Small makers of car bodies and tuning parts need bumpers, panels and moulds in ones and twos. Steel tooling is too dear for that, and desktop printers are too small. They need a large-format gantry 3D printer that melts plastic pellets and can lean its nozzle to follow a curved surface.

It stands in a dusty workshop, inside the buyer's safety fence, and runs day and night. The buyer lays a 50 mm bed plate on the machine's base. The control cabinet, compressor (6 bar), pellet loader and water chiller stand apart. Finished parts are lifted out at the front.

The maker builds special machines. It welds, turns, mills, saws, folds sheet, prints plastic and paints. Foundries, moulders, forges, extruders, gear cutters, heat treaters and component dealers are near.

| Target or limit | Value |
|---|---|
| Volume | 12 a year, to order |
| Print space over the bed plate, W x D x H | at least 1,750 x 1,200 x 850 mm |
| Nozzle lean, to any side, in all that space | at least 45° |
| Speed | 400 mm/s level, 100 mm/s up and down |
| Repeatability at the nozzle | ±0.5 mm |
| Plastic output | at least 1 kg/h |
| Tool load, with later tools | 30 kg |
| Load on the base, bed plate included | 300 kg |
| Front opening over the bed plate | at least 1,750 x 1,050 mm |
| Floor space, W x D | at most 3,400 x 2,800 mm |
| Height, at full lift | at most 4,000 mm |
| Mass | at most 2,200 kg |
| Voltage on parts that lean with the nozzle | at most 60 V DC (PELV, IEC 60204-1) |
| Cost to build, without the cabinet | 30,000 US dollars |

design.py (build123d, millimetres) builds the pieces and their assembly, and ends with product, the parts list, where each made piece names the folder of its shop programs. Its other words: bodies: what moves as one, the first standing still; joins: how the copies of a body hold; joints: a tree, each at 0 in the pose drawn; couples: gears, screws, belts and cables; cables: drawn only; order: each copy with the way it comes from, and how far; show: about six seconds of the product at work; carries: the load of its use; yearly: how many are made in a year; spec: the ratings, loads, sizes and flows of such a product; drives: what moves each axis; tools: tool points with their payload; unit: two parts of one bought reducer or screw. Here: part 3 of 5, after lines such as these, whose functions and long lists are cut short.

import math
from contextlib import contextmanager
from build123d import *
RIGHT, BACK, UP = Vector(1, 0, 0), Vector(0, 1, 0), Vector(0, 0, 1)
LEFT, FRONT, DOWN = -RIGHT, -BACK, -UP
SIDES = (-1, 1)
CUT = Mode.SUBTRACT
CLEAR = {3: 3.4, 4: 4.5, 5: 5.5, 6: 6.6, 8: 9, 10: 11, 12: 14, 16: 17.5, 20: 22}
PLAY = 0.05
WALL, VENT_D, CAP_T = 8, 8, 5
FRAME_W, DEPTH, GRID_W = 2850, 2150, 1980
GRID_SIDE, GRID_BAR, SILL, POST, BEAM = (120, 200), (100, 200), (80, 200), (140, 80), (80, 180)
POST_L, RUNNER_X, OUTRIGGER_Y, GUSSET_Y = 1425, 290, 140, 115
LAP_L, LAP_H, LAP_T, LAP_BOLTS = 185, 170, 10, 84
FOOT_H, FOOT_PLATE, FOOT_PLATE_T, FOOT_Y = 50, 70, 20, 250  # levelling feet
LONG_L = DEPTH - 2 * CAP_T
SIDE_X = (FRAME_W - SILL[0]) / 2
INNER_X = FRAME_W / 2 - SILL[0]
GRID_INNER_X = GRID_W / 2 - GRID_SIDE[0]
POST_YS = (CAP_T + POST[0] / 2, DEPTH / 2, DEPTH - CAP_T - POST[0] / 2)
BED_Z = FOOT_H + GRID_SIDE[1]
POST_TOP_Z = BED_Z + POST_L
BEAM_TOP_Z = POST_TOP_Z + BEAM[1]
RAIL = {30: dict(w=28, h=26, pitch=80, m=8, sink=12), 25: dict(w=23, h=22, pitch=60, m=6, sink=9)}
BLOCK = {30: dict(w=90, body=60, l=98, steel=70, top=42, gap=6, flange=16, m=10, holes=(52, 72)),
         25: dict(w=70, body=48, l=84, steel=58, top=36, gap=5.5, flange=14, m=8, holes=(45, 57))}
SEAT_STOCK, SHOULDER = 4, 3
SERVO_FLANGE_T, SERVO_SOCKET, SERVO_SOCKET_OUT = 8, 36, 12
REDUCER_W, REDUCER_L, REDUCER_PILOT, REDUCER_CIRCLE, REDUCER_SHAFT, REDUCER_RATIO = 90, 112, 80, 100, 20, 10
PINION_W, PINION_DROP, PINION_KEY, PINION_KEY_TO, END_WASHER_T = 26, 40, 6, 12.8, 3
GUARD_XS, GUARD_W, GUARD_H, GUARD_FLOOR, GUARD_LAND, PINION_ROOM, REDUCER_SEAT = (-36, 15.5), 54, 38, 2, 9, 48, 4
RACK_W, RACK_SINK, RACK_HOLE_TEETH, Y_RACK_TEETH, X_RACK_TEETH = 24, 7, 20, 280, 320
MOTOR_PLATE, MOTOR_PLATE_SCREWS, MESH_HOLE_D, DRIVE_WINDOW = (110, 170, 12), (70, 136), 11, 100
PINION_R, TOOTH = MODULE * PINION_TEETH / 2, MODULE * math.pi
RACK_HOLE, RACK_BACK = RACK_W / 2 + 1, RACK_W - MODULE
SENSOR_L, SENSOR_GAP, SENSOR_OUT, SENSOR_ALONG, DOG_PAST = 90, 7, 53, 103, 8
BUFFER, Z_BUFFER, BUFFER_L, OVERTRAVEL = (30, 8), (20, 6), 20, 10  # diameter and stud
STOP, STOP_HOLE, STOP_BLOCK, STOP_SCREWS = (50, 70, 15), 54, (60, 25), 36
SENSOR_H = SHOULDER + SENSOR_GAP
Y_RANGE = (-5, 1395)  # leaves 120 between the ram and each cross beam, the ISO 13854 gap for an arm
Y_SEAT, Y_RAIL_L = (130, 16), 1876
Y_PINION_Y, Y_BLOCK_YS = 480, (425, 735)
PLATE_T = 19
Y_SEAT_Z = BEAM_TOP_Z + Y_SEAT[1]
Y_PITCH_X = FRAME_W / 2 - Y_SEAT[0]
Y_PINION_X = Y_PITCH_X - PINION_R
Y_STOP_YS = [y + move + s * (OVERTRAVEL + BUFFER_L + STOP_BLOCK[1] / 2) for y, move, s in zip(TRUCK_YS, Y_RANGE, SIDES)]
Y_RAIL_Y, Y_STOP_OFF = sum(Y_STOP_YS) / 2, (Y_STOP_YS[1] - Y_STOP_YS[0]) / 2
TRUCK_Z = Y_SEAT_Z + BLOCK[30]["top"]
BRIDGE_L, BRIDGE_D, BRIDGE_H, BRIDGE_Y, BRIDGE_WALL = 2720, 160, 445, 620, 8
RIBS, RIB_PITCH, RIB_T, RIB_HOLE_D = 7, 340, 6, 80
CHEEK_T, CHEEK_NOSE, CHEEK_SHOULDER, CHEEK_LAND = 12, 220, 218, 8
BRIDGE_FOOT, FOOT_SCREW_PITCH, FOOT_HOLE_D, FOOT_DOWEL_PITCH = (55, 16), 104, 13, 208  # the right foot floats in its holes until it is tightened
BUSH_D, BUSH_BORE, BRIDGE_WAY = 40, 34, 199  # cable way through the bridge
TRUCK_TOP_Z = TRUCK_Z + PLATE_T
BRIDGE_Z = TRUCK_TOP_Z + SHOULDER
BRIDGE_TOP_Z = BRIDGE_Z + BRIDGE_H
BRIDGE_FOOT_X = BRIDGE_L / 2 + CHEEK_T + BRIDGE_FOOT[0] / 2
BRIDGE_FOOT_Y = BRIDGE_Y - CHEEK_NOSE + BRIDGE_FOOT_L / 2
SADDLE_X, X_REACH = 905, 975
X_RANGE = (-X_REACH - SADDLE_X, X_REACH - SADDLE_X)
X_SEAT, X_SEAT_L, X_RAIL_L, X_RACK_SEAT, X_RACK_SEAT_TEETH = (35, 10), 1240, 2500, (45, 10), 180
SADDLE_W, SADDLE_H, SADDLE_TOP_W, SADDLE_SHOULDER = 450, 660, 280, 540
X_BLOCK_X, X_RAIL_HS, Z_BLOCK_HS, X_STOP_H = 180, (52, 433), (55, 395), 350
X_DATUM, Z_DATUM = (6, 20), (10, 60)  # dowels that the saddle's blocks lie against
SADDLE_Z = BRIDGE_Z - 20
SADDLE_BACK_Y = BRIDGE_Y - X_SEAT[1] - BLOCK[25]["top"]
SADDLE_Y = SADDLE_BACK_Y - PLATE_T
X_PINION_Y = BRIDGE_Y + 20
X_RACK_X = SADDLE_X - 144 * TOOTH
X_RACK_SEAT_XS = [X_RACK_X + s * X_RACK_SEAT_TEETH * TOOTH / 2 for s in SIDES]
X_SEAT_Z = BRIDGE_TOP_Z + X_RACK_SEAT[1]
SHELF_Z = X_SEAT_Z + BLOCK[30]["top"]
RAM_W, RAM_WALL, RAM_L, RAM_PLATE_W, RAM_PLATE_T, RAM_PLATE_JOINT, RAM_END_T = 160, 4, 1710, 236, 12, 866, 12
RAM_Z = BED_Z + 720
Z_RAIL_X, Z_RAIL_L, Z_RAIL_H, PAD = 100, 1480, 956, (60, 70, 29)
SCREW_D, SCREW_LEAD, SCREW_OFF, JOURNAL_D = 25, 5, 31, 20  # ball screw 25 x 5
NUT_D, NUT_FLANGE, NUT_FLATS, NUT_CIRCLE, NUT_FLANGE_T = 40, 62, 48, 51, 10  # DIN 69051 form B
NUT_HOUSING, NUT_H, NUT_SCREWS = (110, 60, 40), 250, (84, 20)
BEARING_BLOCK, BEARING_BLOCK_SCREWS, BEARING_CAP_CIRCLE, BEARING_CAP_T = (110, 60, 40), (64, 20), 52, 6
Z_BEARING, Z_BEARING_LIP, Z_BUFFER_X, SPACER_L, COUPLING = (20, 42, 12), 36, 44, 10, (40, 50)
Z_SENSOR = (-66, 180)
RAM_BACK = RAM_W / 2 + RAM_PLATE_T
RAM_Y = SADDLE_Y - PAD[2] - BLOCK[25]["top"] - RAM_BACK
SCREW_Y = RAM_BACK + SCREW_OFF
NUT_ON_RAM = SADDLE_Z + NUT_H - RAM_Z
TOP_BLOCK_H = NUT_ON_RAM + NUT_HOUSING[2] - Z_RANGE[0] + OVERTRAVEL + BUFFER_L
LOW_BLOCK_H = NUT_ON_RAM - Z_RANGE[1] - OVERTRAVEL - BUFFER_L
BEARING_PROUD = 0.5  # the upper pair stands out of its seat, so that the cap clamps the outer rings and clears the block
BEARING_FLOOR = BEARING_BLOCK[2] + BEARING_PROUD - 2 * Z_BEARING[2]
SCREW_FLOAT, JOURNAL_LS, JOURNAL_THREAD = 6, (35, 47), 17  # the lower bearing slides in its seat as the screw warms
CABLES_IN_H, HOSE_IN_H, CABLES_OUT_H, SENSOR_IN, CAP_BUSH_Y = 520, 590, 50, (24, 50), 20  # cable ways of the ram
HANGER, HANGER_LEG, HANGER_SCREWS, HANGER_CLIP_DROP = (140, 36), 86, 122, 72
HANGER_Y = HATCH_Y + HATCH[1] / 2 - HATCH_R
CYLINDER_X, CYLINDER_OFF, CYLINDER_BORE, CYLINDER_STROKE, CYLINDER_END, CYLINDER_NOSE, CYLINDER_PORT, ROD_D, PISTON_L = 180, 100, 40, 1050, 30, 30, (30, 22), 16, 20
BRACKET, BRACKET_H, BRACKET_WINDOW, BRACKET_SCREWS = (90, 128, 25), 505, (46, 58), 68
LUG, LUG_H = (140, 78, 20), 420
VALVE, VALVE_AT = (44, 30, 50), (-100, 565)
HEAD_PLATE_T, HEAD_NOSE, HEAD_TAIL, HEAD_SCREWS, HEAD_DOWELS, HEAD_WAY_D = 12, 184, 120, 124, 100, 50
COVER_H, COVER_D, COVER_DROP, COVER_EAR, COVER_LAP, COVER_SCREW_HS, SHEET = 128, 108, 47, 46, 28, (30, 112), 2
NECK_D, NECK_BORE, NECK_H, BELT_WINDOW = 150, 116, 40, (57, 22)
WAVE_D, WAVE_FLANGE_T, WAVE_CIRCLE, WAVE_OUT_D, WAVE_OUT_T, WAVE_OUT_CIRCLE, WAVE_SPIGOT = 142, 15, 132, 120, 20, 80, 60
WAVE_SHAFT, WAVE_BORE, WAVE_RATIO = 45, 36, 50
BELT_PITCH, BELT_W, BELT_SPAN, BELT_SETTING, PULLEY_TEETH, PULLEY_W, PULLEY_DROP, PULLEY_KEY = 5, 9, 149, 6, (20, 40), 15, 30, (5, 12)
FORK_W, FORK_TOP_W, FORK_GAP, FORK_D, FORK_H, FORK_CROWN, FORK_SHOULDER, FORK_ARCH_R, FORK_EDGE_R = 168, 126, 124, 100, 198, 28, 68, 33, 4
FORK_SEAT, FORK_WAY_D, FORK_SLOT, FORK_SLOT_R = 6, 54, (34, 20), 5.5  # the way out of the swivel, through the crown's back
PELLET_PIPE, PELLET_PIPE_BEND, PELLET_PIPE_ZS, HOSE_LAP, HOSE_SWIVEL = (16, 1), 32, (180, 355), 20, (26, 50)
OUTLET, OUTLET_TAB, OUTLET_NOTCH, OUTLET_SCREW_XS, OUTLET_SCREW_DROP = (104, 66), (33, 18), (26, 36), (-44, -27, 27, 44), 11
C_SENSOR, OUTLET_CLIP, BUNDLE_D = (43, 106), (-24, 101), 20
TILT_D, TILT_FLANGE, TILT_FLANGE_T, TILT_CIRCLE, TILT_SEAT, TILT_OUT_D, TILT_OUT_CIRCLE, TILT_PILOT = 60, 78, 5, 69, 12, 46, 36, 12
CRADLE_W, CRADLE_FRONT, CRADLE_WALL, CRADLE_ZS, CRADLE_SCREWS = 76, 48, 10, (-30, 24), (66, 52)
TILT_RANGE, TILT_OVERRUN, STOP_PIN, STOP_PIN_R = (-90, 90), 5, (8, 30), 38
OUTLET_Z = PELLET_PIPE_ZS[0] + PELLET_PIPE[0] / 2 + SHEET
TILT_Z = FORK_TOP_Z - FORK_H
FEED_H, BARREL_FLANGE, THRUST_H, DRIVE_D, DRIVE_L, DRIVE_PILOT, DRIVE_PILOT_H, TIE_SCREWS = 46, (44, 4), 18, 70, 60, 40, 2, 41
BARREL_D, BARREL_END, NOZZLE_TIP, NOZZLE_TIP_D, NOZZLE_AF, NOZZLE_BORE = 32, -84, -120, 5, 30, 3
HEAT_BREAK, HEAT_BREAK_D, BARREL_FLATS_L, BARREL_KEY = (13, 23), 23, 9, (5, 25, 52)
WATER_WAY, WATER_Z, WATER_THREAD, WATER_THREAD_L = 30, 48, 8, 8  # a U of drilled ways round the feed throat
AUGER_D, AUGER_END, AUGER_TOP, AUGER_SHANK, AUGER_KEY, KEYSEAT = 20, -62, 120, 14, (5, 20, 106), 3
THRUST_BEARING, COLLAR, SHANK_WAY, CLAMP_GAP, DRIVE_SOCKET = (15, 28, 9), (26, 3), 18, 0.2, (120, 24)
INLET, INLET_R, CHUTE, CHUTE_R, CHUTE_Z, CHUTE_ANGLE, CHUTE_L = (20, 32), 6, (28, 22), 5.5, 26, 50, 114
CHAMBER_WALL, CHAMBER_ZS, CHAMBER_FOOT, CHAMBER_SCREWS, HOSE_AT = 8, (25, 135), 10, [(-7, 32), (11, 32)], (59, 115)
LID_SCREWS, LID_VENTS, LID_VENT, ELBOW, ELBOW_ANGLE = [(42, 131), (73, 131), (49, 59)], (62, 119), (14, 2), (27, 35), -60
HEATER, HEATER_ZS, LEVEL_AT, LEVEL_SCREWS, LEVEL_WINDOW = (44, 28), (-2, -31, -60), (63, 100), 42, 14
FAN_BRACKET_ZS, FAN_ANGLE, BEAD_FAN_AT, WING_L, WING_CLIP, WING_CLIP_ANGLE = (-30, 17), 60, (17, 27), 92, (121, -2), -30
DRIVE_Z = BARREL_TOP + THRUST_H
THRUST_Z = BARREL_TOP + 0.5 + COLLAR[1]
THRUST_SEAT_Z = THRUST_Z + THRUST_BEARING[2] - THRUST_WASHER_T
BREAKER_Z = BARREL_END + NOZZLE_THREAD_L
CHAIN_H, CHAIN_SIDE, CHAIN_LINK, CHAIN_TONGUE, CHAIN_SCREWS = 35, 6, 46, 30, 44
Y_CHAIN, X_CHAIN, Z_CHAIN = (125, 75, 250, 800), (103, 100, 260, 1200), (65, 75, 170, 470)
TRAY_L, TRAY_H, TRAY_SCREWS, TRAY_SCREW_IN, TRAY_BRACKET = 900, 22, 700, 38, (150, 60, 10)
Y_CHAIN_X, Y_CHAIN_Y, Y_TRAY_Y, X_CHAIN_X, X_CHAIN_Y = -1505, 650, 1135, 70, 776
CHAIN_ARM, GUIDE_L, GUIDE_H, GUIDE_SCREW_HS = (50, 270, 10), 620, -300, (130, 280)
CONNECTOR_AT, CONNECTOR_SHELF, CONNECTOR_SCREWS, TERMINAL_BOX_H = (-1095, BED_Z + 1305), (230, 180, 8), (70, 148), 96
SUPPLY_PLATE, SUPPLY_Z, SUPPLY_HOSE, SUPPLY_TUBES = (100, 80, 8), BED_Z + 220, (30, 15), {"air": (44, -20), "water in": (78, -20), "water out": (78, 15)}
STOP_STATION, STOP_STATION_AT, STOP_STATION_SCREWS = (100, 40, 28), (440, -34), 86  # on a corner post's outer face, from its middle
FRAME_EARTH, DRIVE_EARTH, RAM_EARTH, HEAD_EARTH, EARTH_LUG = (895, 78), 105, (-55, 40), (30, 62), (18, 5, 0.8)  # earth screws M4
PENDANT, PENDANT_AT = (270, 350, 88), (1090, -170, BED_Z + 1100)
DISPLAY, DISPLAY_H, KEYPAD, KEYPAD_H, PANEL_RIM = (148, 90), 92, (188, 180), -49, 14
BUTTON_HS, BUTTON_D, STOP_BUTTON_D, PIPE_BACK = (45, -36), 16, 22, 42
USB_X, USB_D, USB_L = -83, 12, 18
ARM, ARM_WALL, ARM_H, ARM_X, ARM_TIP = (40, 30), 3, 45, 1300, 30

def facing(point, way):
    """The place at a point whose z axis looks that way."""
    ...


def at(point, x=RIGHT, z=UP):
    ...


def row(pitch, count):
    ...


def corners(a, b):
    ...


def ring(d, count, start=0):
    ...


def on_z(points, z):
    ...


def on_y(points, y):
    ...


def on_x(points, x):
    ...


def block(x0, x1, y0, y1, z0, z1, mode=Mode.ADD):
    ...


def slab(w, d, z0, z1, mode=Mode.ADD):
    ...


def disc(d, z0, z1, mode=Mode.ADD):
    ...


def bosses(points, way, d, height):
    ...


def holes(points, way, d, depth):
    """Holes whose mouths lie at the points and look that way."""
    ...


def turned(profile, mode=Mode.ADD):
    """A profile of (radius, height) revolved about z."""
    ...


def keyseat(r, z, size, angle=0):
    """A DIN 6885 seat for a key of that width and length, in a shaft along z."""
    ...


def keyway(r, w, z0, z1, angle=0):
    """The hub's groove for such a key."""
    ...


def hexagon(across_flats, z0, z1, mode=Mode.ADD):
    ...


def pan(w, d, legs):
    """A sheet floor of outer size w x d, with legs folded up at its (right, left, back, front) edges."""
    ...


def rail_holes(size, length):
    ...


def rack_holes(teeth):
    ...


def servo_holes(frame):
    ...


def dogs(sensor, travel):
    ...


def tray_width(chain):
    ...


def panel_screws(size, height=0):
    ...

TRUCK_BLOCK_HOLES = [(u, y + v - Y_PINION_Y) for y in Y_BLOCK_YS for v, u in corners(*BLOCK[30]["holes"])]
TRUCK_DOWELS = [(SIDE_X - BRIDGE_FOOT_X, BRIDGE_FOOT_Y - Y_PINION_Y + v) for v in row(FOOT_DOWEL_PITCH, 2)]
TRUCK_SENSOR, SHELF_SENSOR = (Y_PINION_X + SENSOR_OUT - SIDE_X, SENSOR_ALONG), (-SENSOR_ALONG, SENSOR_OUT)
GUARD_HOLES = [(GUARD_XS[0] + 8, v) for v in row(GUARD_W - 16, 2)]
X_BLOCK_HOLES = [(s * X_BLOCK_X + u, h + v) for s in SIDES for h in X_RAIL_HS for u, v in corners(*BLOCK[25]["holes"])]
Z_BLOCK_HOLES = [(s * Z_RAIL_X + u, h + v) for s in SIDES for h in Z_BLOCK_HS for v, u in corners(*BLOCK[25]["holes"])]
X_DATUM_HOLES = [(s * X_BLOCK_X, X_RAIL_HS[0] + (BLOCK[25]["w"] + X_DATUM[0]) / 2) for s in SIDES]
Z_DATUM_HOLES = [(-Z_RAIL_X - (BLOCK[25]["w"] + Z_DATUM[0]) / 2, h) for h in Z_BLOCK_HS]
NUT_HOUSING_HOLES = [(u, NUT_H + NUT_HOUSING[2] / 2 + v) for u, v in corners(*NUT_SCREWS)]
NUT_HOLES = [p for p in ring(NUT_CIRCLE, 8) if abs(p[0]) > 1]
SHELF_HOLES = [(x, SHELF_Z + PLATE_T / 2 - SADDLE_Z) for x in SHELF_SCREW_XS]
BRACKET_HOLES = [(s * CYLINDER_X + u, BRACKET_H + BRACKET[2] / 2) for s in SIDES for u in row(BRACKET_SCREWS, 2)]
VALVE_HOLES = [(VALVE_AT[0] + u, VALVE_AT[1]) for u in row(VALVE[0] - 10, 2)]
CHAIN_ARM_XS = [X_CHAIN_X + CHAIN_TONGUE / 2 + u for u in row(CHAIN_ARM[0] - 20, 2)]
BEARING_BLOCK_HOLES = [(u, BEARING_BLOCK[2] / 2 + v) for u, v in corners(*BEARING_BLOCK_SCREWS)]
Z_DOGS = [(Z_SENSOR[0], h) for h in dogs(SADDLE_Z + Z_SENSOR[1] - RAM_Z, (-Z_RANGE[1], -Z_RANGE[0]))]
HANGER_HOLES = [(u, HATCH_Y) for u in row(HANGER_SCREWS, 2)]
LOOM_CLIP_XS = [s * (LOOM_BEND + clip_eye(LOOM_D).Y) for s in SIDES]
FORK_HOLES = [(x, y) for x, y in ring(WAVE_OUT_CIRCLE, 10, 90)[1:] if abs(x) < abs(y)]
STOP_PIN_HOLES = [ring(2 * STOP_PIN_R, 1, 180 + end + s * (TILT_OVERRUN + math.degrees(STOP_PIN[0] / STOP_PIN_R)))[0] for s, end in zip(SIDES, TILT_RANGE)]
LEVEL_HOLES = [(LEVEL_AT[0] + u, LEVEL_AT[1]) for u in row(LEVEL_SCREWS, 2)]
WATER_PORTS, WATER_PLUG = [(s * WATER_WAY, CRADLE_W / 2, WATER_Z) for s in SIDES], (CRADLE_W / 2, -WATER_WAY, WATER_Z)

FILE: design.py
def make_chain(inner, radius, moving, lying, bracket_side=-1):
    """Leaves its end bracket along +x, bends down and returns."""
    h = CHAIN_H / 2
    with BuildLine() as line:
        Line((0, 0), (moving, 0))
        ThreePointArc((moving, 0), (moving + radius, -radius), (moving, -2 * radius))
        Line((moving, -2 * radius), (moving - lying, -2 * radius))
    path = line.wire()
    count = round(path.length / CHAIN_LINK)
    spots = [(k + 0.5) / count for k in range(count)]
    links = [Location(path @ u, math.degrees(math.atan2((path % u).Y, (path % u).X))) for u in spots]
    with BuildPart() as part:
        with BuildSketch(Plane.XZ.offset(inner / 2), Plane.XZ.offset(-inner / 2 - CHAIN_SIDE)):
            with Locations(*links):
                SlotOverall(path.length / count + 12, CHAIN_H)
                Circle(6, mode=CUT)
        extrude(amount=CHAIN_SIDE)
        with BuildSketch(Plane.XZ):
            with Locations(*[link * Pos(0, s * (h - 3.5)) for link in links[1:] for s in SIDES]):
                Rectangle(16, 3)  # crossbars
            with Locations((CHAIN_TONGUE / 2, bracket_side * (h - 1.5))):
                Rectangle(CHAIN_TONGUE, 3)  # end bracket
        extrude(amount=inner / 2 + 1, both=True)
        holes([(CHAIN_TONGUE / 2, v, h) for v in row(CHAIN_SCREWS, 2)], UP, CLEAR[5], CHAIN_H)
    return part.part


def make_chain_anchor(chain):
    """The fixed end's bracket: a U round the last link."""
    with BuildPart() as part:
        pan(CHAIN_TONGUE, chain[0] + 2 * (CHAIN_SIDE + SHEET) + 1.8, (0, 0, CHAIN_H - 3, CHAIN_H - 3))
        holes([(0, v, SHEET) for v in row(CHAIN_SCREWS, 2)], UP, CLEAR[5], SHEET)
    return part.part


def make_wave_case():
    with BuildPart() as part:
        disc(WAVE_D, -WAVE_FLANGE_T, 0)
        disc(NECK_BORE - PLAY, 0, 4)
        disc(WAVE_OUT_D, 2 - WAVE_FLANGE_T - WAVE_OUT_T, -WAVE_FLANGE_T)
        turned([(0, 4), (WAVE_SHAFT / 2 + PLAY, 4), (WAVE_SHAFT / 2 + PLAY, -1.95), (42, -1.95), (42, -14.95), (55.05, -14.95), (55.05, -27.05), (48.05, -27.05), (48.05, -40), (0, -40)], CUT)
        holes(on_z(ring(WAVE_CIRCLE, 6), 0), UP, CLEAR[5], WAVE_FLANGE_T)
        holes([(0, -WAVE_OUT_D / 2, 1 - WAVE_FLANGE_T - WAVE_OUT_T / 2)], FRONT, 10, 3)  # the bearing's grease plug
    return part.part


def make_wave_output():
    face = -WAVE_FLANGE_T - WAVE_OUT_T
    with BuildPart() as part:
        disc(96, face, -15)
        disc(110, -27, -15)  # inner ring of the crossed roller bearing
        disc(83, -15, -3)  # flexspline
        disc(81, -15, -3, CUT)
        disc(WAVE_SPIGOT - PLAY, face - 3, face)
        disc(WAVE_SHAFT + 2 * PLAY, face - 3, 0, CUT)
        holes(on_z(FORK_HOLES, face), DOWN, 6, 15)
    return part.part


def make_wave_generator():
    with BuildPart() as part:
        disc(WAVE_SHAFT, -34, NECK_H - 2)
        disc(80, -13, -2)
        disc(WAVE_BORE, -34, NECK_H, CUT)
        keyseat(WAVE_SHAFT / 2, NECK_H + HEAD_PLATE_T + PULLEY_W / 2 - PULLEY_DROP, PULLEY_KEY, 180)
    return part.part


def pulley_radius(teeth):
    return teeth * BELT_PITCH / (2 * math.pi) - 0.57


def make_pulley(teeth, bore):
    r = pulley_radius(teeth)
    with BuildPart() as part:
        disc(2 * r, 0, PULLEY_W)
        holes(on_z(ring(2 * r - 1.2, teeth), PULLEY_W), UP, 3.1, PULLEY_W)
        for z in (0, PULLEY_W - 2):
            disc(2 * r + 5, z, z + 2)
        disc(bore, 0, PULLEY_W, CUT)
        keyway(bore / 2, PULLEY_KEY[0], 0, PULLEY_W, 180)
        holes([(r + 1, 0, PULLEY_W / 2)], RIGHT, 4, r)
    return part.part


def make_set_screw():
    with BuildPart() as part:
        turned([(0, -5), (1.5, -5), (2, -4.5), (2, 0), (0, 0)])
        hexagon(2, -2, 0, CUT)
    return part.part


def make_belt():
    # Only the belt's back is drawn, without the teeth that lie in the pulleys' grooves
    small, large = map(pulley_radius, PULLEY_TEETH)
    lean = math.asin((large - small) / BELT_SPAN)
    with BuildPart() as part:
        with BuildSketch():
            for back, mode in ((1.7, Mode.ADD), (0, CUT)):
                (x0, y0), (x1, y1) = [((r + back) * math.cos(lean), y - (r + back) * math.sin(lean)) for r, y in ((large, 0), (small, -BELT_SPAN))]
                with BuildLine():
                    ThreePointArc((x0, y0), (0, large + back), (-x0, y0))
                    Line((-x0, y0), (-x1, y1))
                    ThreePointArc((-x1, y1), (0, -BELT_SPAN - small - back), (x1, y1))
                    Line((x1, y1), (x0, y0))
                make_face(mode=mode)
        extrude(amount=BELT_W / 2, both=True)
    return part.part

def make_tilt_drive():
    """Its flange bears on z = 0, and its output looks down."""
    face = CRADLE_W / 2 + TILT_SEAT - FORK_W / 2
    with BuildPart() as part:
        disc(TILT_D - PLAY, face + 2, TILT_SEAT - 1)
        disc(TILT_FLANGE, 0, TILT_FLANGE_T)
        disc(TILT_OUT_D + 2 * PLAY, face, face + 12 + PLAY, CUT)
        disc(TILT_OUT_D + 6 + 2 * PLAY, face + 6 - PLAY, face + 12 + PLAY, CUT)
        holes(on_z(ring(TILT_CIRCLE, 6), TILT_FLANGE_T), UP, CLEAR[4], TILT_FLANGE_T)
        holes([(0, TILT_D / 2, face + 18)], BACK, 8, 6)  # keyed socket
    return part.part


def make_tilt_output():
    with BuildPart() as part:
        disc(TILT_OUT_D, 0, 12)
        disc(TILT_OUT_D + 6, 6, 12)
        disc(TILT_PILOT - PLAY, -4, 0)
        holes(on_z(ring(TILT_OUT_CIRCLE, 4, 45), 0), DOWN, 4, 9)
    return part.part


def make_screw_drive():
    with BuildPart() as part:
        disc(DRIVE_D, 0, DRIVE_L)
        chamfer(part.edges().filter_by(GeomType.CIRCLE).sort_by(Axis.Z)[-1], 5)
        disc(DRIVE_PILOT - PLAY, -1.8, 0)
        disc(28 + 2 * PLAY, -2, 34, CUT)
        disc(44, 18 - PLAY, 34 + PLAY, CUT)
        holes(on_z(corners(TIE_SCREWS, TIE_SCREWS), 0), DOWN, 5, 12)
        way = RIGHT.rotate(Axis.Z, DRIVE_SOCKET[0])
        bosses([way * (DRIVE_D / 2 - 2) + UP * DRIVE_SOCKET[1]], way, 11, 5)  # keyed socket
    return part.part


def make_screw_drive_output():
    with BuildPart() as part:
        disc(28, -1, 34)
        disc(42, 18, 34)
        disc(AUGER_SHANK, -1, 30, CUT)
        keyway(AUGER_SHANK / 2, AUGER_KEY[0], -1, 30)
    return part.part


def make_band_heater():
    d, w = HEATER
    with BuildPart() as part:
        disc(d, -w / 2, w / 2)
        block(-7, 7, d / 2 - 3, d / 2 + 11, 4 - w / 2, w / 2 - 4)  # clamp and terminal cap
        disc(BARREL_D - 0.06, -w / 2, w / 2, CUT)
    return part.part


def make_fan(size):
    with BuildPart() as part:
        with BuildSketch():
            RectangleRounded(size, size, 3)
            Circle(size / 2 - 1.5, mode=CUT)
            Circle(size / 4.5)
            with PolarLocations(size / 3, 7):
                Rectangle(0.3 * size, size / 12, rotation=20)
        extrude(amount=10)
        holes(on_z(corners(0.8 * size, 0.8 * size), 10), UP, CLEAR[3], 10)
    return part.part


def make_level_sensor():
    with BuildPart() as part:
        slab(50, 20, 0, 7)
        holes([(u, 0, 7) for u in row(LEVEL_SCREWS, 2)], UP, CLEAR[3], 7)
    return part.part


def make_fitting(thread, across_flats, tail, bore):
    with BuildPart() as part:
        disc(thread, -6, 0)
        hexagon(across_flats, 0, 5)
        disc(tail, 5, 20)
        disc(bore, -6, 20, CUT)
    return part.part


def make_screw_plug():
    with BuildPart() as part:
        disc(WATER_THREAD, -WATER_THREAD_L / 2, 0)
        disc(12, 0, 3)
        hexagon(4, 0, 3, CUT)
    return part.part


def make_hose_elbow():
    """Its tail points along x, and its hexagon locks it at that angle."""
    (height, reach), (d, wall) = ELBOW, PELLET_PIPE
    with BuildPart() as part:
        disc(20, -CHAMBER_WALL, 0)
        hexagon(24, 0, 6)
        disc(22, 6, height + 10)
        bosses([(0, 0, height)], RIGHT, d, reach)
        disc(d - wall, -CHAMBER_WALL, height + d / 2, CUT)
        holes([(reach, 0, height)], RIGHT, d - 2 * wall, reach)
    return part.part


def make_hose_swivel():
    """Its ferrule nut grips the pipe's end, at z = 0."""
    # Drawn as one piece with the half that turns with the hose
    (body, length), (d, wall) = HOSE_SWIVEL, PELLET_PIPE
    with BuildPart() as part:
        hexagon(body - 4, -HOSE_LAP, -4)
        disc(body, -4, length - HOSE_LAP)
        disc(d, 0, length)
        disc(d, -HOSE_LAP, 0, CUT)
        disc(d - 2 * wall, 0, length, CUT)
    return part.part


def make_bulkhead(thread, across_flats, tail, bore):
    """Screws into the supply plate, and takes a hose on each side."""
    t = SUPPLY_PLATE[2]
    with BuildPart() as part:
        add(make_fitting(thread, across_flats, tail, bore))
        disc(thread, -t, 0)
        disc(tail, -t - 15, -t)
        disc(bore, -t - 15, 0, CUT)
    return part.part


def make_connector():
    """A bulkhead housing: the terminals stand below its flange, and the cabinet's hood is latched over the collar."""
    with BuildPart() as part:
        slab(90, 132, 0, 34)
        fillet(part.edges().filter_by(Axis.Z), 8)
        slab(96, 165, 0, 5)
        slab(78, 116, -25, 0)
        slab(80, 120, 14, 34, CUT)
        for s in SIDES:
            block(s * 3, s * 37, -55, 55, 14, 32)  # contact inserts
            block(-8, 62, s * 66, s * 68, 14, 30)  # latch lever
        bosses([(62, -68, 22)], BACK, 18, 136)
        holes(on_z(corners(*CONNECTOR_SCREWS), 5), UP, CLEAR[6], 5)
    return part.part


def panel_unit(size):
    slab(*size, 0, 6)
    slab(size[0] - 2 * PANEL_RIM, size[1] - 2 * PANEL_RIM, -22, 0)
    holes(on_z(panel_screws(size), 0), DOWN, 3, 5)


def make_display():
    with BuildPart() as part:
        panel_unit(DISPLAY)
        slab(DISPLAY[0] - 22, DISPLAY[1] - 18, 5.4, 6, CUT)
    return part.part


def make_keypad():
    with BuildPart() as part:
        panel_unit(KEYPAD)
        with BuildSketch(Plane.XY.offset(6)):
            with GridLocations(21, 23, 8, 7):
                Rectangle(16, 17)
        extrude(amount=1.2)
    return part.part


def make_usb_socket():
    with BuildPart() as part:
        disc(USB_D, -USB_L, 0)
        disc(USB_D + 4, 0, 3)
        slab(3, 8.6, -4, 3, CUT)
    return part.part


def make_push_button():
    with BuildPart() as part:
        turned([(0, -30), (BUTTON_D / 2, -30), (BUTTON_D / 2, 0), (11, 0), (11, 8), (7, 8), (7, 12), (0, 12)])
    return part.part


def make_stop_button():
    with BuildPart() as part:
        turned([(0, -40), (STOP_BUTTON_D / 2, -40), (STOP_BUTTON_D / 2, 0), (15, 0), (15, 10), (9, 10), (9, 18), (20, 18), (20, 26), (14, 31), (0, 32)])
    return part.part


def make_stop_station():
    length, w, h = STOP_STATION
    with BuildPart() as part:
        slab(length, w, 0, h)
        fillet(part.edges().filter_by(Axis.Z), 5)
        turned([(0, h), (10, h), (10, h + 14), (16, h + 14), (16, h + 21), (11, h + 25), (0, h + 26)])
        holes([(u, 0, h) for u in row(STOP_STATION_SCREWS, 2)], UP, CLEAR[4], h)
    return part.part


# ---------------------------------------------------------------- places, bodies and joins, in the order of assembly

PLACES, BODIES, JOINS, ORDER, EARTHS = {}, {"frame": []}, [], [], {}


def place(piece, body, *places):
    """Books copies of a piece on a body, and gives their names."""
    known = PLACES.setdefault(piece, [])
    names = [f"{piece}-{len(known) + k + 1}" for k in range(len(places))]
    known.extend(places)
    BODIES.setdefault(body, []).extend(names)
    return names


def put(names, *moves):
    """A step of the assembly; the moves lead from the copies' place outward."""
    way = {"from": moves[0].normalized(), "travel": moves[0].length} if len(moves) == 1 else {"path": moves} if moves else {}
    ORDER.append({"put": names, **way})
    return names


def fit(piece, body, places, *moves):
    return put(place(piece, body, *(places if isinstance(places, list) else [places])), *moves)


def fasten(piece, body, frame, points, way=UP, travel=None):
    """Screws, nuts or washers at points of a piece's own frame, with their heads that way. Screws in tapped holes, but for the earth screws, get thread locker."""
    length = piece.rpartition("x")[2]
    travel = travel or (int(length) if length.isdigit() else 30) + 12
    return fit(piece, body, [frame * facing(p, way) for p in points], Plane(frame * facing((0, 0, 0), way)).z_dir * travel)


def join(how, these, those):
    JOINS.extend([a, b, how] for a in these for b in those)


@contextmanager
def aside(name, *moves):
    """What is put together on the bench and goes in as one."""
    first = len(ORDER)
    yield
    ORDER[first:] = [{"group": name, "steps": ORDER[first:]}]
    put(["@" + name], *moves)


def end_washer(body, frame):
    fasten("End washer", body, frame, [(0, 0, 0)])
    fasten("Button screw M6x16", body, frame, [(0, 0, END_WASHER_T)])


def earth(name, body, frame, straight=26):
    """A ring lug under a screw of its own, on a spot kept free of paint; the wire leaves along the frame's x."""
    EARTHS[name] = [(body, (frame * Pos(EARTH_LUG[0] + x, 0, EARTH_LUG[1] / 2 + 0.2)).position, None) for x in (0, straight)]
    fit("Earth lug", body, frame, Plane(frame).z_dir * 20)
    fasten("Button screw M4x8", body, frame, [(0, 0, EARTH_LUG[2])])


def rack_drive(axis, body, frame, servo, socket_turn, way):
    """Motor plate, reducer, pinion, guard and servo; the frame's x axis looks at the rack."""
    with aside(f"{axis} drive", way * 200):
        fit("Motor plate", body, frame)
        hub = place("Reducer input", f"{axis} rotor", frame)
        put(place("Reducer", body, frame) + place("Reducer output", f"{axis} pinion", frame) + hub, UP * 60)
        fasten("Button screw M6x20", body, frame, on_z(ring(REDUCER_CIRCLE, 4, 45), -MOTOR_PLATE[2]), DOWN)
        fit("Pinion key", f"{axis} pinion", frame * Pos(REDUCER_SHAFT / 2 - 3.5, 0, PINION_W / 2 - PINION_DROP), Plane(frame).x_dir * 80)
        fit("Pinion", f"{axis} pinion", frame * Pos(0, 0, -PINION_DROP), DOWN * 50)
        end_washer(f"{axis} pinion", frame * facing((0, 0, -PINION_DROP), DOWN))
        fit("Pinion guard", body, frame * Pos(0, 0, -MOTOR_PLATE[2]), DOWN * 50)
        fasten("Screw M4x16", body, frame, on_z(GUARD_HOLES, -MOTOR_PLATE[2] - GUARD_LAND), DOWN, 60)
        motor = frame * Pos(0, 0, REDUCER_L) * Rot(0, 0, socket_turn)
        rotor = place(f"{servo} rotor", f"{axis} rotor", motor)
        put(place(f"{servo} servo", body, motor) + rotor, UP * 60)
        fasten("Screw M6x20", body, motor, on_z(servo_holes(80), SERVO_FLANGE_T))
        join("clamp", hub, rotor)
    screws = corners(*MOTOR_PLATE_SCREWS)
    fasten("Washer M8", body, frame, on_z(screws, PLATE_T))
    fasten("Screw M8x30", body, frame, on_z(screws, PLATE_T + 1.6))


def limit_sensor(body, frame, nut):
    way = Plane(frame).z_dir
    fit("Limit sensor", body, frame, way * 120)
    fit("Sensor nut", body, frame * Pos(0, 0, nut), way * 60)


def guide(piece, body, frame, size, length, screw):
    rail = RAIL[size]
    fit(piece, body, frame, Plane(frame).z_dir * 100)
    fasten(screw, body, frame, [(u, 0, rail["h"] - rail["sink"]) for u in rail_holes(size, length)])


def rack(piece, body, frame, teeth):
    fit(piece, body, frame, UP * 100)
    fasten("Screw M6x25", body, frame, [(u, RACK_HOLE, RACK_W - RACK_SINK) for u in rack_holes(teeth)])


def trays(piece, body, frame, count, chain):
    for x in row(TRAY_L, count):
        fit(piece, body, frame * Pos(x, 0), UP * 300)
    fasten("Button screw M5x10", body, frame, [(x + u, TRAY_SCREW_IN - tray_width(chain) / 2, SHEET) for x in row(TRAY_L, count) for u in row(TRAY_SCREWS, 2)])


def key(piece, body, frame, r, z, angle=0):
    spot = frame * Rot(0, 0, angle) * Pos(r - KEYSEAT, 0, z)
    fit(piece, body, spot, Plane(spot).x_dir * 60)


def bolt_sheet(body, frame, points):
    """Screws and lock nuts through a clip or bracket and the sheet under it, whose top is the frame's z = 0."""
    fasten("Button screw M5x12", body, frame, on_z(points, SHEET))
    fasten("Lock nut M5", body, frame, on_z(points, -SHEET), DOWN)


def bearing(name, inner_body, outer_body, frame, way):
    put(place(f"{name} inner ring", inner_body, frame) + place(f"{name} outer ring", outer_body, frame), way * 120)


WORLD = Location()
SADDLE = at((SADDLE_X, SADDLE_BACK_Y, SADDLE_Z), z=FRONT)
RAM = Pos(SADDLE_X, RAM_Y, RAM_Z)
HEAD = Pos(SADDLE_X, RAM_Y, TILT_Z)
LOOM_CLIPS = [at((x, HANGER_Y - SHEET, RAM_L + SHEET - HANGER_CLIP_DROP), UP * s, FRONT) for s, x in zip(SIDES, LOOM_CLIP_XS)]
FORK_CLIP = at((*OUTLET_CLIP, OUTLET_Z - SHEET), BACK, DOWN)
EXTRUDER_CLIP = at((-CRADLE_W / 2 - SHEET, *WING_CLIP), BACK.rotate(Axis.X, WING_CLIP_ANGLE), RIGHT)
FAN_BRACKET = at((0, CRADLE_W / 2, FAN_BRACKET_ZS[0]), z=BACK)
HOSE_ELBOW = at((CHUTE[0] / 2 + CHAMBER_WALL, *HOSE_AT), BACK.rotate(Axis.X, ELBOW_ANGLE), RIGHT)
SENSOR_NUT = BLOCK[30]["top"] + PLATE_T - SENSOR_H
Y_TRAY_Z = TRUCK_Z - CHAIN_H - 2 * Y_CHAIN[1] - 2 * SHEET - 1
PIPE_AT = Vector(PENDANT_AT) + (0, PIPE_BACK, PENDANT[1] / 2)
CONNECTOR = Pos(CONNECTOR_AT[0], DEPTH - CAP_T + CONNECTOR_SHELF[1] / 2, CONNECTOR_AT[1])
SUPPLY = Pos(-FRAME_W / 2, POST_YS[2], SUPPLY_Z)


def weld_frame():
    """The grid and the two side frames are one MIG weldment."""
    low, high = FOOT_H + GRID_SIDE[1] / 2, POST_TOP_Z + BEAM[1] / 2
    cross_ys = [DEPTH / 2 + v for v in row((LONG_L - GRID_BAR[0]) / 3, 4)]

    def cap(piece, tube, x, z):
        for y, way in ((CAP_T, FRONT), (DEPTH - CAP_T, BACK)):
            join("weld", fit(piece, "frame", at((x, y, z), z=way), way * 50), tube)

    def foot_plates(tube, x, ys):
        join("weld", fit("Foot plate", "frame", [Pos(x, y, FOOT_H - FOOT_PLATE_T) for y in ys], DOWN * 20), tube)

    runners = {s: fit("Grid runner", "frame", at((s * RUNNER_X, DEPTH / 2, low), BACK), UP * 300) for s in SIDES}
    join("weld", fit("Middle rung", "frame", [Pos(0, y, low) for y in cross_ys[1:3]], UP * 300), runners[-1] + runners[1])
    ends = fit("Grid end", "frame", [Pos(0, y, low) for y in cross_ys[::3]], UP * 300)
    for s in SIDES:
        rungs = fit("Outer rung", "frame", [Pos(s * (GRID_INNER_X + RUNNER_X + GRID_BAR[0] / 2) / 2, y, low) for y in cross_ys[1:3]], UP * 300)
        side = fit("Grid side", "frame", at((s * (GRID_W - GRID_SIDE[0]) / 2, DEPTH / 2, low), BACK), UP * 300)
        join("weld", ends + rungs, runners[s] + side)
        cap("Grid cap", side, s * (GRID_W - GRID_SIDE[0]) / 2, low)
        foot_plates(side, s * (GRID_W - GRID_SIDE[0]) / 2, (FOOT_Y, DEPTH - FOOT_Y))
        outriggers = fit("Outrigger", "frame", [Pos(s * (INNER_X + GRID_W / 2) / 2, y, low) for y in (OUTRIGGER_Y, DEPTH / 2, DEPTH - OUTRIGGER_Y)], UP * 300)
        sill = fit("Sill", "frame", at((s * SIDE_X, DEPTH / 2, low), BACK), UP * 300)
        join("weld", outriggers, side + sill)
        cap("Sill cap", sill, s * SIDE_X, low)
        foot_plates(sill, s * SIDE_X, (FOOT_Y, DEPTH / 2, DEPTH - FOOT_Y))
        posts = []
        for post, gusset, y, gusset_y, outrigger in zip(("Corner post", "Middle post", "Corner post"), ("Gusset", "Small gusset", "Gusset"), POST_YS,
                                                        (GUSSET_Y, DEPTH / 2, DEPTH - GUSSET_Y), outriggers):
            posts += fit(post, "frame", at((s * SIDE_X, y, BED_Z + POST_L / 2), UP, LEFT * s), UP * 300)
            if post == "Corner post":
                sleeves = [(s * SIDE_X, y - POST[0] / 2, POST_TOP_Z - BEAM[1] / 2 + v) for v in row(LAP_BOLTS, 2)]
                join("weld", fasten("Post sleeve", "frame", WORLD, sleeves, BACK, 200), posts[-1:])
            join("weld", fit(gusset, "frame", at((s * INNER_X, gusset_y, BED_Z), LEFT * s, BACK * s), UP * 1500), [posts[-1], outrigger])
        beam = fit("Side beam", "frame", at((s * SIDE_X, DEPTH / 2, high), BACK), UP * 300)
        join("weld", posts, sill + beam)
        cap("Beam cap", beam, s * SIDE_X, high)
        for piece, way in (("Y seat", BACK * s), ("Mirrored Y seat", FRONT * s)):
            join("weld", fit(piece, "frame", at((s * SIDE_X, Y_RAIL_Y, BEAM_TOP_Z), way), UP * 100), beam)
        if s < 0:
            brackets = [Pos(-FRAME_W / 2, Y_TRAY_Y + y + v, Y_TRAY_Z) for y in row(TRAY_L, 2) for v in row(TRAY_SCREWS, 2)]
            join("weld", fit("Tray bracket", "frame", brackets, LEFT * 100), beam)
            join("weld", fit("Supply plate", "frame", SUPPLY, LEFT * 200), posts[2:])
    spots = [plate.position for plate in PLACES["Foot plate"]]
    fit("Foot nut", "frame", [facing(p, DOWN) for p in spots], DOWN * 15)
    fit("Levelling foot", "frame", [Pos(p.X, p.Y, 0) for p in spots], DOWN * 80)


def bolt_cross_beams():
    z = POST_TOP_Z - BEAM[1] / 2
    for name, face, way in (("front beam", CAP_T, FRONT), ("rear beam", DEPTH - CAP_T, BACK)):
        laps = [at((s * SIDE_X, face, z), LEFT * s, way) for s in SIDES]
        with aside(name, way * 300):
            beam = fit("Cross beam", "frame", Pos(Vector(0, face, z) - way * (BEAM[0] / 2)))
            plates = fit("Lap plate", "frame", laps, way * 50)
            join("weld", plates, beam)
            if way == BACK:
                join("weld", fit("Connector shelf", "frame", CONNECTOR, BACK * 50), beam)
                join("weld", fit("Gland plate", "frame", CONNECTOR * Pos(0, 0, TERMINAL_BOX_H - CONNECTOR_SHELF[2]), BACK * 50), beam)
            else:
                stub = fit("Arm stub", "frame", at((ARM_X, (PIPE_AT.Y + ARM[0] / 2 + face - LAP_T) / 2, PIPE_AT.Z + ARM_H), BACK), FRONT * 50)
                arm = fit("Pendant arm", "frame", Pos((PIPE_AT.X - ARM_TIP + ARM_X + ARM[0] / 2) / 2, PIPE_AT.Y, PIPE_AT.Z + ARM_H), FRONT * 50)
                pipe = fit("Pendant pipe", "frame", Pos(PIPE_AT), UP * 200)
                join("weld", stub, plates[1:] + arm)
                join("weld", pipe, arm + fit("Pipe flange", "frame", Pos(PIPE_AT), DOWN * 100))
        for lap in laps:
            bolts = [(0, v) for v in row(LAP_BOLTS, 2)]
            fasten("Bolt M16x170", "frame", lap, on_z(bolts, LAP_T))
            fasten("Washer M16", "frame", lap, on_z(bolts, -POST[0]), DOWN)
            fasten("Nut M16", "frame", lap, on_z(bolts, -POST[0] - 3), DOWN)


def fit_y_axis():
    trays("Y tray", "frame", at((Y_CHAIN_X, Y_TRAY_Y, Y_TRAY_Z), BACK), 2, Y_CHAIN)
    for s, side in zip(SIDES, ("left", "right")):
        guide("Y rail", "frame", at((s * SIDE_X, Y_RAIL_Y, Y_SEAT_Z), BACK), 30, Y_RAIL_L, "Screw M8x25")
        rack("Y rack", "frame", at((s * Y_PITCH_X, Y_RAIL_Y, Y_SEAT_Z), FRONT * s), Y_RACK_TEETH)
        sensor_x, sensor_y = s * (Y_PINION_X + SENSOR_OUT), Y_PINION_Y + SENSOR_ALONG
        fasten("Dog M8x8", "frame", WORLD, [(sensor_x, y, Y_SEAT_Z + SHOULDER) for y in dogs(sensor_y, Y_RANGE)])
        for y in reversed(Y_BLOCK_YS):
            fit("Y block", "bridge", at((s * SIDE_X, y, Y_SEAT_Z), BACK), FRONT * (y + 100))
        for y, way in zip(Y_STOP_YS, (BACK, FRONT)):
            stop = Pos(s * SIDE_X, y, Y_SEAT_Z)
            fit("Stop block", "frame", stop, UP * 100)
            fasten("Screw M8x80", "frame", stop, [(u, 0, STOP[1]) for u in row(STOP_SCREWS, 2)])
            fasten("Buffer", "frame", stop, [way * (STOP_BLOCK[1] / 2) + UP * STOP_HOLE], way)
        truck = Pos(s * SIDE_X, Y_PINION_Y, TRUCK_Z)
        with aside(f"{side} truck", UP * 200):
            plate = fit(f"{side.title()} truck", "bridge", truck)
            if s < 0:
                # All dowels are m6 in H7 holes, and are drawn at their nominal size
                join("press", fasten("Dowel 8x30", "bridge", truck, on_z(TRUCK_DOWELS, 2)), plate)
            rack_drive(f"y {side}", "bridge", at((s * Y_PINION_X, Y_PINION_Y, TRUCK_Z), RIGHT * s), "Y", 90 - 90 * s, LEFT * s)
            limit_sensor("bridge", Pos(sensor_x, sensor_y, Y_SEAT_Z + SENSOR_H), SENSOR_NUT)
        fasten("Screw M10x20", "bridge", truck, on_z(TRUCK_BLOCK_HOLES, PLATE_T - 11))
        earth(f"y {side}", "bridge", at((s * Y_PINION_X, Y_PINION_Y + DRIVE_EARTH, TRUCK_TOP_Z), FRONT))
    earth("frame", "frame", Pos(FRAME_EARTH[1] - SIDE_X, Y_RAIL_Y + FRAME_EARTH[0], Y_SEAT_Z))


def fit_bridge():
    middle = Vector(0, BRIDGE_Y + BRIDGE_D / 2, BRIDGE_Z + BRIDGE_H / 2)
    feet = [at((s * BRIDGE_FOOT_X, BRIDGE_FOOT_Y, TRUCK_TOP_Z), BACK) for s in SIDES]
    stop_x = X_REACH + SADDLE_W / 2 + OVERTRAVEL + BUFFER_L
    with aside("bridge", UP * 600):
        front = fit("Front web", "bridge", at((0, BRIDGE_Y + BRIDGE_WALL, middle.Z), z=FRONT))
        ribs = fit("Bridge rib", "bridge", [at(middle + RIGHT * x, BACK, RIGHT) for x in row(RIB_PITCH, RIBS)], BACK * 200)
        bottom = fit("Bridge bottom", "bridge", Pos(0, middle.Y, BRIDGE_Z), DOWN * 50)
        top = fit("Bridge top", "bridge", Pos(0, middle.Y, BRIDGE_TOP_Z - BRIDGE_WALL), UP * 50)
        rear = fit("Rear web", "bridge", at((0, BRIDGE_Y + BRIDGE_D, middle.Z), z=FRONT), BACK * 50)
        join("weld", ribs, front + bottom + top)
        # The four corner seams run the whole length, take up the plates' cut edges, and are dressed round
        join("weld", bottom + top, front + rear)
        for s, foot in zip(SIDES, feet):
            cheek = fit("Bridge cheek", "bridge", at((s * (BRIDGE_L + CHEEK_T) / 2, BRIDGE_Y, BRIDGE_Z), BACK, RIGHT), RIGHT * s * 50)
            join("weld", cheek, front + rear + bottom + top + fit("Bridge foot", "bridge", foot, RIGHT * s * 50))
        join("weld", fit("X seat", "bridge", [at((x, BRIDGE_Y, SADDLE_Z + h), z=FRONT) for x in row(X_RAIL_L - X_SEAT_L, 2) for h in X_RAIL_HS], FRONT * 300), front)
        for x in X_RACK_SEAT_XS:
            join("weld", fit("Rack seat", "bridge", Pos(x, X_PINION_Y + PINION_R, BRIDGE_TOP_Z), UP * 50), top)
        join("weld", fit("Stop plate", "bridge", [at((s * (stop_x + STOP[2] / 2), BRIDGE_Y, SADDLE_Z + X_STOP_H), UP, RIGHT) for s in SIDES], FRONT * 300), front)
        for s in SIDES:
            fasten("Buffer", "bridge", WORLD, [(s * stop_x, BRIDGE_Y - STOP_HOLE, SADDLE_Z + X_STOP_H)], LEFT * s)
        join("press", fasten("Cable bush", "bridge", WORLD, [(s * Y_PINION_X, BRIDGE_Y, BRIDGE_Z + BRIDGE_WAY) for s in SIDES], FRONT), front)
        join("press", fasten("Cable bush", "bridge", WORLD, [(-BRIDGE_L / 2 - CHEEK_T, middle.Y, BRIDGE_Z + BRIDGE_WAY)], LEFT), ["Bridge cheek-1"])
        for h in X_RAIL_HS:
            rail = at((0, BRIDGE_Y - X_SEAT[1], SADDLE_Z + h), z=FRONT)
            guide("X rail", "bridge", rail, 25, X_RAIL_L, "Screw M6x20")
            for s in SIDES:
                x = SADDLE_X + s * X_BLOCK_X
                fit("X block", "saddle", rail * Pos(x, 0) * Rot(0, 0, 90 + 90 * s), RIGHT * (X_RAIL_L / 2 + 54 - x), FRONT * 300)
        rack("X rack", "bridge", Pos(X_RACK_X, X_PINION_Y + PINION_R, X_SEAT_Z), X_RACK_TEETH)
        fasten("Dog M8x8", "bridge", WORLD, [(x, X_PINION_Y + SENSOR_OUT, X_SEAT_Z + SHOULDER) for x in dogs(SADDLE_X - SENSOR_ALONG, X_RANGE)])
        trays("X tray", "bridge", Pos(0, X_CHAIN_Y, BRIDGE_TOP_Z), 3, X_CHAIN)
    for foot in feet:
        screws = [(u, 0) for u in row(FOOT_SCREW_PITCH, 4)]
        fasten("Washer M10", "bridge", foot, on_z(screws, BRIDGE_FOOT[1]))
        fasten("Screw M10x35", "bridge", foot, on_z(screws, BRIDGE_FOOT[1] + 2))


def build_ram():
    half = RAM_W / 2
    tube = fit("Ram tube", "ram", RAM)
    plate, upper = [fit(piece, "ram", RAM * at((0, RAM_BACK, 0), z=FRONT), BACK * 50) for piece in ("Lower ram plate", "Upper ram plate")]
    foot = fit("Ram flange", "ram", RAM, DOWN * 50)
    cap = fit("Ram cap", "ram", RAM * Pos(0, 0, RAM_L - RAM_END_T), UP * 50)
    lugs = fit("Rod lug", "ram", [at((SADDLE_X + s * CYLINDER_X, SADDLE_Y - CYLINDER_OFF, RAM_Z + LUG_H + LUG[2] / 2), RIGHT * s, UP * s) for s in SIDES], FRONT * 200)
    join("weld", plate, tube)
    join("weld", foot + lugs + upper, tube + plate)
    join("weld", cap, tube + upper)
    join("press", fit("Dowel 6x20", "ram", [RAM * Pos(x, y, -10) for x, y in ring(HEAD_DOWELS, 2)], DOWN * 30), foot)
    join("press", fasten("Cable bush", "ram", RAM, [(half, 0, CABLES_IN_H), (half, 0, HOSE_IN_H)], RIGHT), tube)
    join("press", fasten("Cable bush", "ram", RAM, [(0, -half, CABLES_OUT_H)], FRONT), tube)
    join("press", fasten("Pipe bush", "ram", RAM, on_y([SENSOR_IN], RAM_BACK + SHOULDER), BACK), plate)
    join("press", fasten("Cable bush", "ram", RAM, [(0, CAP_BUSH_Y, RAM_L)]), cap)
    fasten("Dog M8x8", "ram", RAM, on_y(Z_DOGS, RAM_BACK + SHOULDER), BACK)
    for s in SIDES:
        guide("Z rail", "ram", RAM * at((s * Z_RAIL_X, RAM_BACK, Z_RAIL_H), UP, BACK), 25, Z_RAIL_L, "Screw M6x20")
        for h in reversed(Z_BLOCK_HS):
            fit("Z block", "saddle", at((SADDLE_X + s * Z_RAIL_X, RAM_Y + RAM_BACK, SADDLE_Z + h), UP, BACK), DOWN * 1500)
    top, low = RAM * Pos(0, SCREW_Y, TOP_BLOCK_H), RAM * at((0, SCREW_Y, LOW_BLOCK_H), LEFT, DOWN)
    shoulder, nut = top * Pos(0, 0, BEARING_FLOOR), RAM * Pos(0, SCREW_Y, NUT_ON_RAM + NUT_HOUSING[2])
    with aside("ball screw", BACK * 200):
        screw = place("Ball screw", "z screw", shoulder)
        put(screw + place("Ball nut", "saddle", nut))
        fit("Nut housing", "saddle", nut * Pos(0, 0, -NUT_HOUSING[2]), DOWN * 900)
        fasten("Screw M6x20", "saddle", nut, on_z(NUT_HOLES, NUT_FLANGE_T))
        for end, names, first, proud in ((top, ["7004", "7004"], BEARING_FLOOR, BEARING_PROUD), (low, ["6004"], BEARING_FLOOR + SCREW_FLOAT, 0)):
            out, spacer = Plane(end).z_dir, end * Pos(0, 0, first + len(names) * Z_BEARING[2])
            fit("Bearing block", "ram", end, out * 150)
            fasten("Z buffer", "ram", end, [(Z_BUFFER_X, 0, 0)], DOWN)
            for k, name in enumerate(names):
                bearing(name, "z screw", "ram", end * Pos(0, 0, first + k * Z_BEARING[2]), out)
            fit("Bearing cap", "ram", end * Pos(0, 0, BEARING_BLOCK[2] + proud), out * 100)
            fasten("Screw M4x16", "ram", end, on_z(ring(BEARING_CAP_CIRCLE, 4, 45), BEARING_BLOCK[2] + proud + BEARING_CAP_T))
            fit("Bearing spacer", "z screw", spacer, out * 100)
            fit("Screw locknut", "z screw", spacer * Pos(0, 0, SPACER_L), out * 100)
        coupling = fit("Coupling", "z screw", RAM * Pos(0, SCREW_Y, RAM_L - RAM_END_T - 1 - COUPLING[1]), UP * 60)
    for end in (top, low):
        fasten("Screw M8x60", "ram", end, on_y(BEARING_BLOCK_HOLES, BEARING_BLOCK[1] - SCREW_OFF - 10), BACK)
    motor = RAM * Pos(0, SCREW_Y, RAM_L) * Rot(0, 0, 180)
    rotor = place("Z rotor", "z screw", motor)
    put(place("Z servo", "ram", motor) + rotor, UP * 60)
    fasten("Screw M5x16", "ram", motor, on_z(servo_holes(60), SERVO_FLANGE_T))
    join("clamp", coupling, screw + rotor)
    earth("z", "ram", RAM * at((*RAM_EARTH, RAM_L), BACK))
    # The loom is clamped to its hanger on the bench, at its length marks, and goes down through the hatch tails first
    with aside("loom hanger", UP * 250):
        fit("Loom hanger", "ram", RAM * at((0, HANGER_Y, RAM_L + SHEET), LEFT, DOWN))
        for clip in LOOM_CLIPS:
            fit("Loom clip", "ram", RAM * clip, FRONT * 40)
            bolt_sheet("ram", RAM * facing(clip.position, BACK), [(0, 0)])
    fasten("Hanger screw with thread lock", "ram", RAM, on_z(HANGER_HOLES, RAM_L + SHEET))

def fit_saddle():
    shelf = Pos(SADDLE_X, X_PINION_Y, SHELF_Z)
    with aside("ram and saddle", FRONT * 40, UP * 2000):
        build_ram()
        fit("Block pad", "saddle", [at((SADDLE_X + s * Z_RAIL_X, SADDLE_Y, SADDLE_Z + h), UP, FRONT) for s in SIDES for h in Z_BLOCK_HS], BACK * 100)
        with aside("saddle", BACK * 200):
            fit("Drive shelf", "saddle", shelf)
            rack_drive("x", "saddle", shelf * Rot(0, 0, 90), "X", 0, FRONT)
            earth("x", "saddle", shelf * Pos(-DRIVE_EARTH, 0, PLATE_T))
            plate = fit("Saddle plate", "saddle", SADDLE, FRONT * 100)
            fasten("Screw M8x25", "saddle", SADDLE, on_z(SHELF_HOLES, PLATE_T - 9))
            join("press", fasten("Dowel 6x20", "saddle", SADDLE, on_z(X_DATUM_HOLES, X_DATUM[1] / 2), DOWN), plate)
            join("press", fasten("Dowel 10x60", "saddle", SADDLE, on_z(Z_DATUM_HOLES, 1)), plate)
        fasten("Screw M8x50", "saddle", SADDLE, on_z(Z_BLOCK_HOLES, 9), DOWN)
        fasten("Screw M8x25", "saddle", SADDLE, on_z(NUT_HOUSING_HOLES, 9), DOWN)
        reach = SADDLE_BACK_Y - RAM_Y - RAM_BACK - SENSOR_H
        limit_sensor("saddle", SADDLE * facing((*Z_SENSOR, reach), DOWN), reach)
    fasten("Screw M8x20", "saddle", SADDLE, on_z(X_BLOCK_HOLES, PLATE_T - 9))
    limit_sensor("saddle", Pos(SADDLE_X, X_PINION_Y) * Pos(*SHELF_SENSOR, X_SEAT_Z + SENSOR_H), SENSOR_NUT)
    fit("Chain guide", "saddle", SADDLE * Pos(CYLINDER_X, GUIDE_H + GUIDE_L / 2, PLATE_T) * Rot(0, 0, 90), FRONT * 300)
    fasten("Button screw M5x10", "saddle", SADDLE, [(CYLINDER_X, h, PLATE_T + SHEET) for h in GUIDE_SCREW_HS])
    fit("Cylinder bracket", "saddle", [Pos(SADDLE_X + s * CYLINDER_X, SADDLE_Y, SADDLE_Z + BRACKET_H) for s in SIDES], FRONT * 300)
    fasten("Screw M10x40", "saddle", SADDLE, on_z(BRACKET_HOLES, 0), DOWN)
    for s in SIDES:
        axis = at((SADDLE_X + s * CYLINDER_X, SADDLE_Y - CYLINDER_OFF, 0), RIGHT * s)
        put(place("Balance cylinder", "saddle", axis * Pos(0, 0, SADDLE_Z + BRACKET_H + BRACKET[2])) + place("Piston rod", "ram", axis * Pos(0, 0, RAM_Z + LUG_H + LUG[2])), UP * 1600)
        for z in (LUG_H, LUG_H - 6):
            fasten("Rod nut", "ram", axis, [(0, 0, RAM_Z + z)], DOWN)
    fit("Balance valve", "saddle", SADDLE * at((*VALVE_AT, 0), z=DOWN), UP * 400)
    fasten("Screw M4x35", "saddle", SADDLE, on_z(VALVE_HOLES, -VALVE[1]), DOWN)
    fit("Chain arm", "saddle", Pos(SADDLE_X + X_CHAIN_X + CHAIN_TONGUE / 2, SADDLE_Y, SADDLE_Z + SADDLE_H), UP * 400)
    fasten("Screw M6x20", "saddle", SADDLE, [(x, SADDLE_H + CHAIN_ARM[2], PLATE_T / 2) for x in CHAIN_ARM_XS], BACK)


def build_extruder():
    half, side = CRADLE_W / 2, -CHUTE[0] / 2 - SHEET
    fit("Feed block", "extruder", HEAD)
    fasten("Water fitting", "extruder", HEAD, WATER_PORTS, BACK)
    fasten("Screw plug", "extruder", HEAD, [WATER_PLUG], RIGHT)
    with aside("barrel", UP * 170):
        barrel = fit("Barrel", "extruder", HEAD)
        key("Barrel key", "extruder", HEAD, BARREL_D / 2, BARREL_KEY[2], -90)
    screw = fit("Extruder screw", "auger", HEAD, UP * 160)
    shaft_washer = place("Thrust bearing shaft washer", "auger", HEAD * Pos(0, 0, THRUST_Z))
    put(shaft_washer + place("Thrust bearing housing washer", "extruder", HEAD * Pos(0, 0, THRUST_SEAT_Z)), UP * 60)
    join("press", shaft_washer, screw)
    fit("Thrust housing", "extruder", HEAD, UP * 60)
    key("Screw key", "auger", HEAD, AUGER_SHANK / 2, AUGER_KEY[2])
    put(place("Screw drive", "extruder", HEAD * Pos(0, 0, DRIVE_Z)) + place("Screw drive output", "auger", HEAD * Pos(0, 0, DRIVE_Z)), UP * 50)
    fasten("Screw M5x75", "extruder", HEAD, on_z(corners(TIE_SCREWS, TIE_SCREWS), CRADLE_ZS[1]), DOWN)
    for z in HEATER_ZS:
        join("clamp", fit("Band heater", "extruder", HEAD * Pos(0, 0, z), DOWN * 120), barrel)
    fit("Breaker plate", "extruder", HEAD * Pos(0, 0, BREAKER_Z), DOWN * 30)
    fit("Nozzle", "extruder", HEAD, DOWN * 30)
    earth("head", "extruder", HEAD * at((HEAD_EARTH[0], half, HEAD_EARTH[1]), UP, BACK), 16)
    with aside("hopper", BACK * 80):
        fit("Pellet chamber", "extruder", HEAD)
        fit("Hose elbow", "extruder", HEAD * HOSE_ELBOW, RIGHT * 30)
        fit("Vent lid", "extruder", HEAD * at((side, 0, 0), BACK, RIGHT), LEFT * 30)
        fasten("Button screw M3x8", "extruder", HEAD, on_x(LID_SCREWS, side), LEFT)
        fit("Level sensor", "extruder", HEAD * at((side, *LEVEL_AT), BACK, LEFT), LEFT * 30)
        fasten("Screw M3x16", "extruder", HEAD, on_x(LEVEL_HOLES, side - 7), LEFT)
    fasten("Screw M5x16", "extruder", HEAD, on_y(CHAMBER_SCREWS, half + CHAMBER_FOOT), BACK)


def fit_fork():
    """The fork with its guard tube and tilt stops, and the pellet pipe, which goes up through the swivel."""
    outlet = HEAD * at((0, FORK_D / 2, OUTLET_Z), LEFT, DOWN)
    with aside("fork", DOWN * 100):
        fork = fit("Fork", "fork", HEAD)
        join("press", fit("Guard tube", "fork", HEAD * Pos(0, 0, FORK_H - FORK_SEAT), UP * 30), fork)
        join("press", fasten("Dowel 8x30", "fork", HEAD, on_x(STOP_PIN_HOLES, (FORK_GAP - STOP_PIN[1]) / 2), RIGHT), fork)
    fasten("Screw M6x40", "fork", HEAD, on_z(FORK_HOLES, FORK_H - FORK_CROWN), DOWN)
    with aside("pellet pipe", DOWN * 200, BACK * 100):
        # Two TIG stitches along the pipe
        join("weld", fit("Outlet bracket", "fork", outlet), fit("Pellet pipe", "fork", HEAD, DOWN * 200))
        fasten("Dog M8x8", "fork", HEAD, on_z([C_SENSOR], OUTLET_Z))
        fasten("Dog nut", "fork", HEAD, on_z([C_SENSOR], OUTLET_Z - SHEET), DOWN)
    fasten("Button screw M4x8", "fork", outlet, [(x, SHEET, OUTLET_SCREW_DROP) for x in OUTLET_SCREW_XS], BACK)
    fit("Bundle clip", "fork", HEAD * FORK_CLIP, DOWN * 40)
    bolt_sheet("fork", HEAD * Pos(FORK_CLIP.position), [(0, 0)])
    join("clamp", fit("Hose swivel", "fork", HEAD * Pos(0, 0, PELLET_PIPE_ZS[1]), UP * 40), ["Pellet pipe-1"])
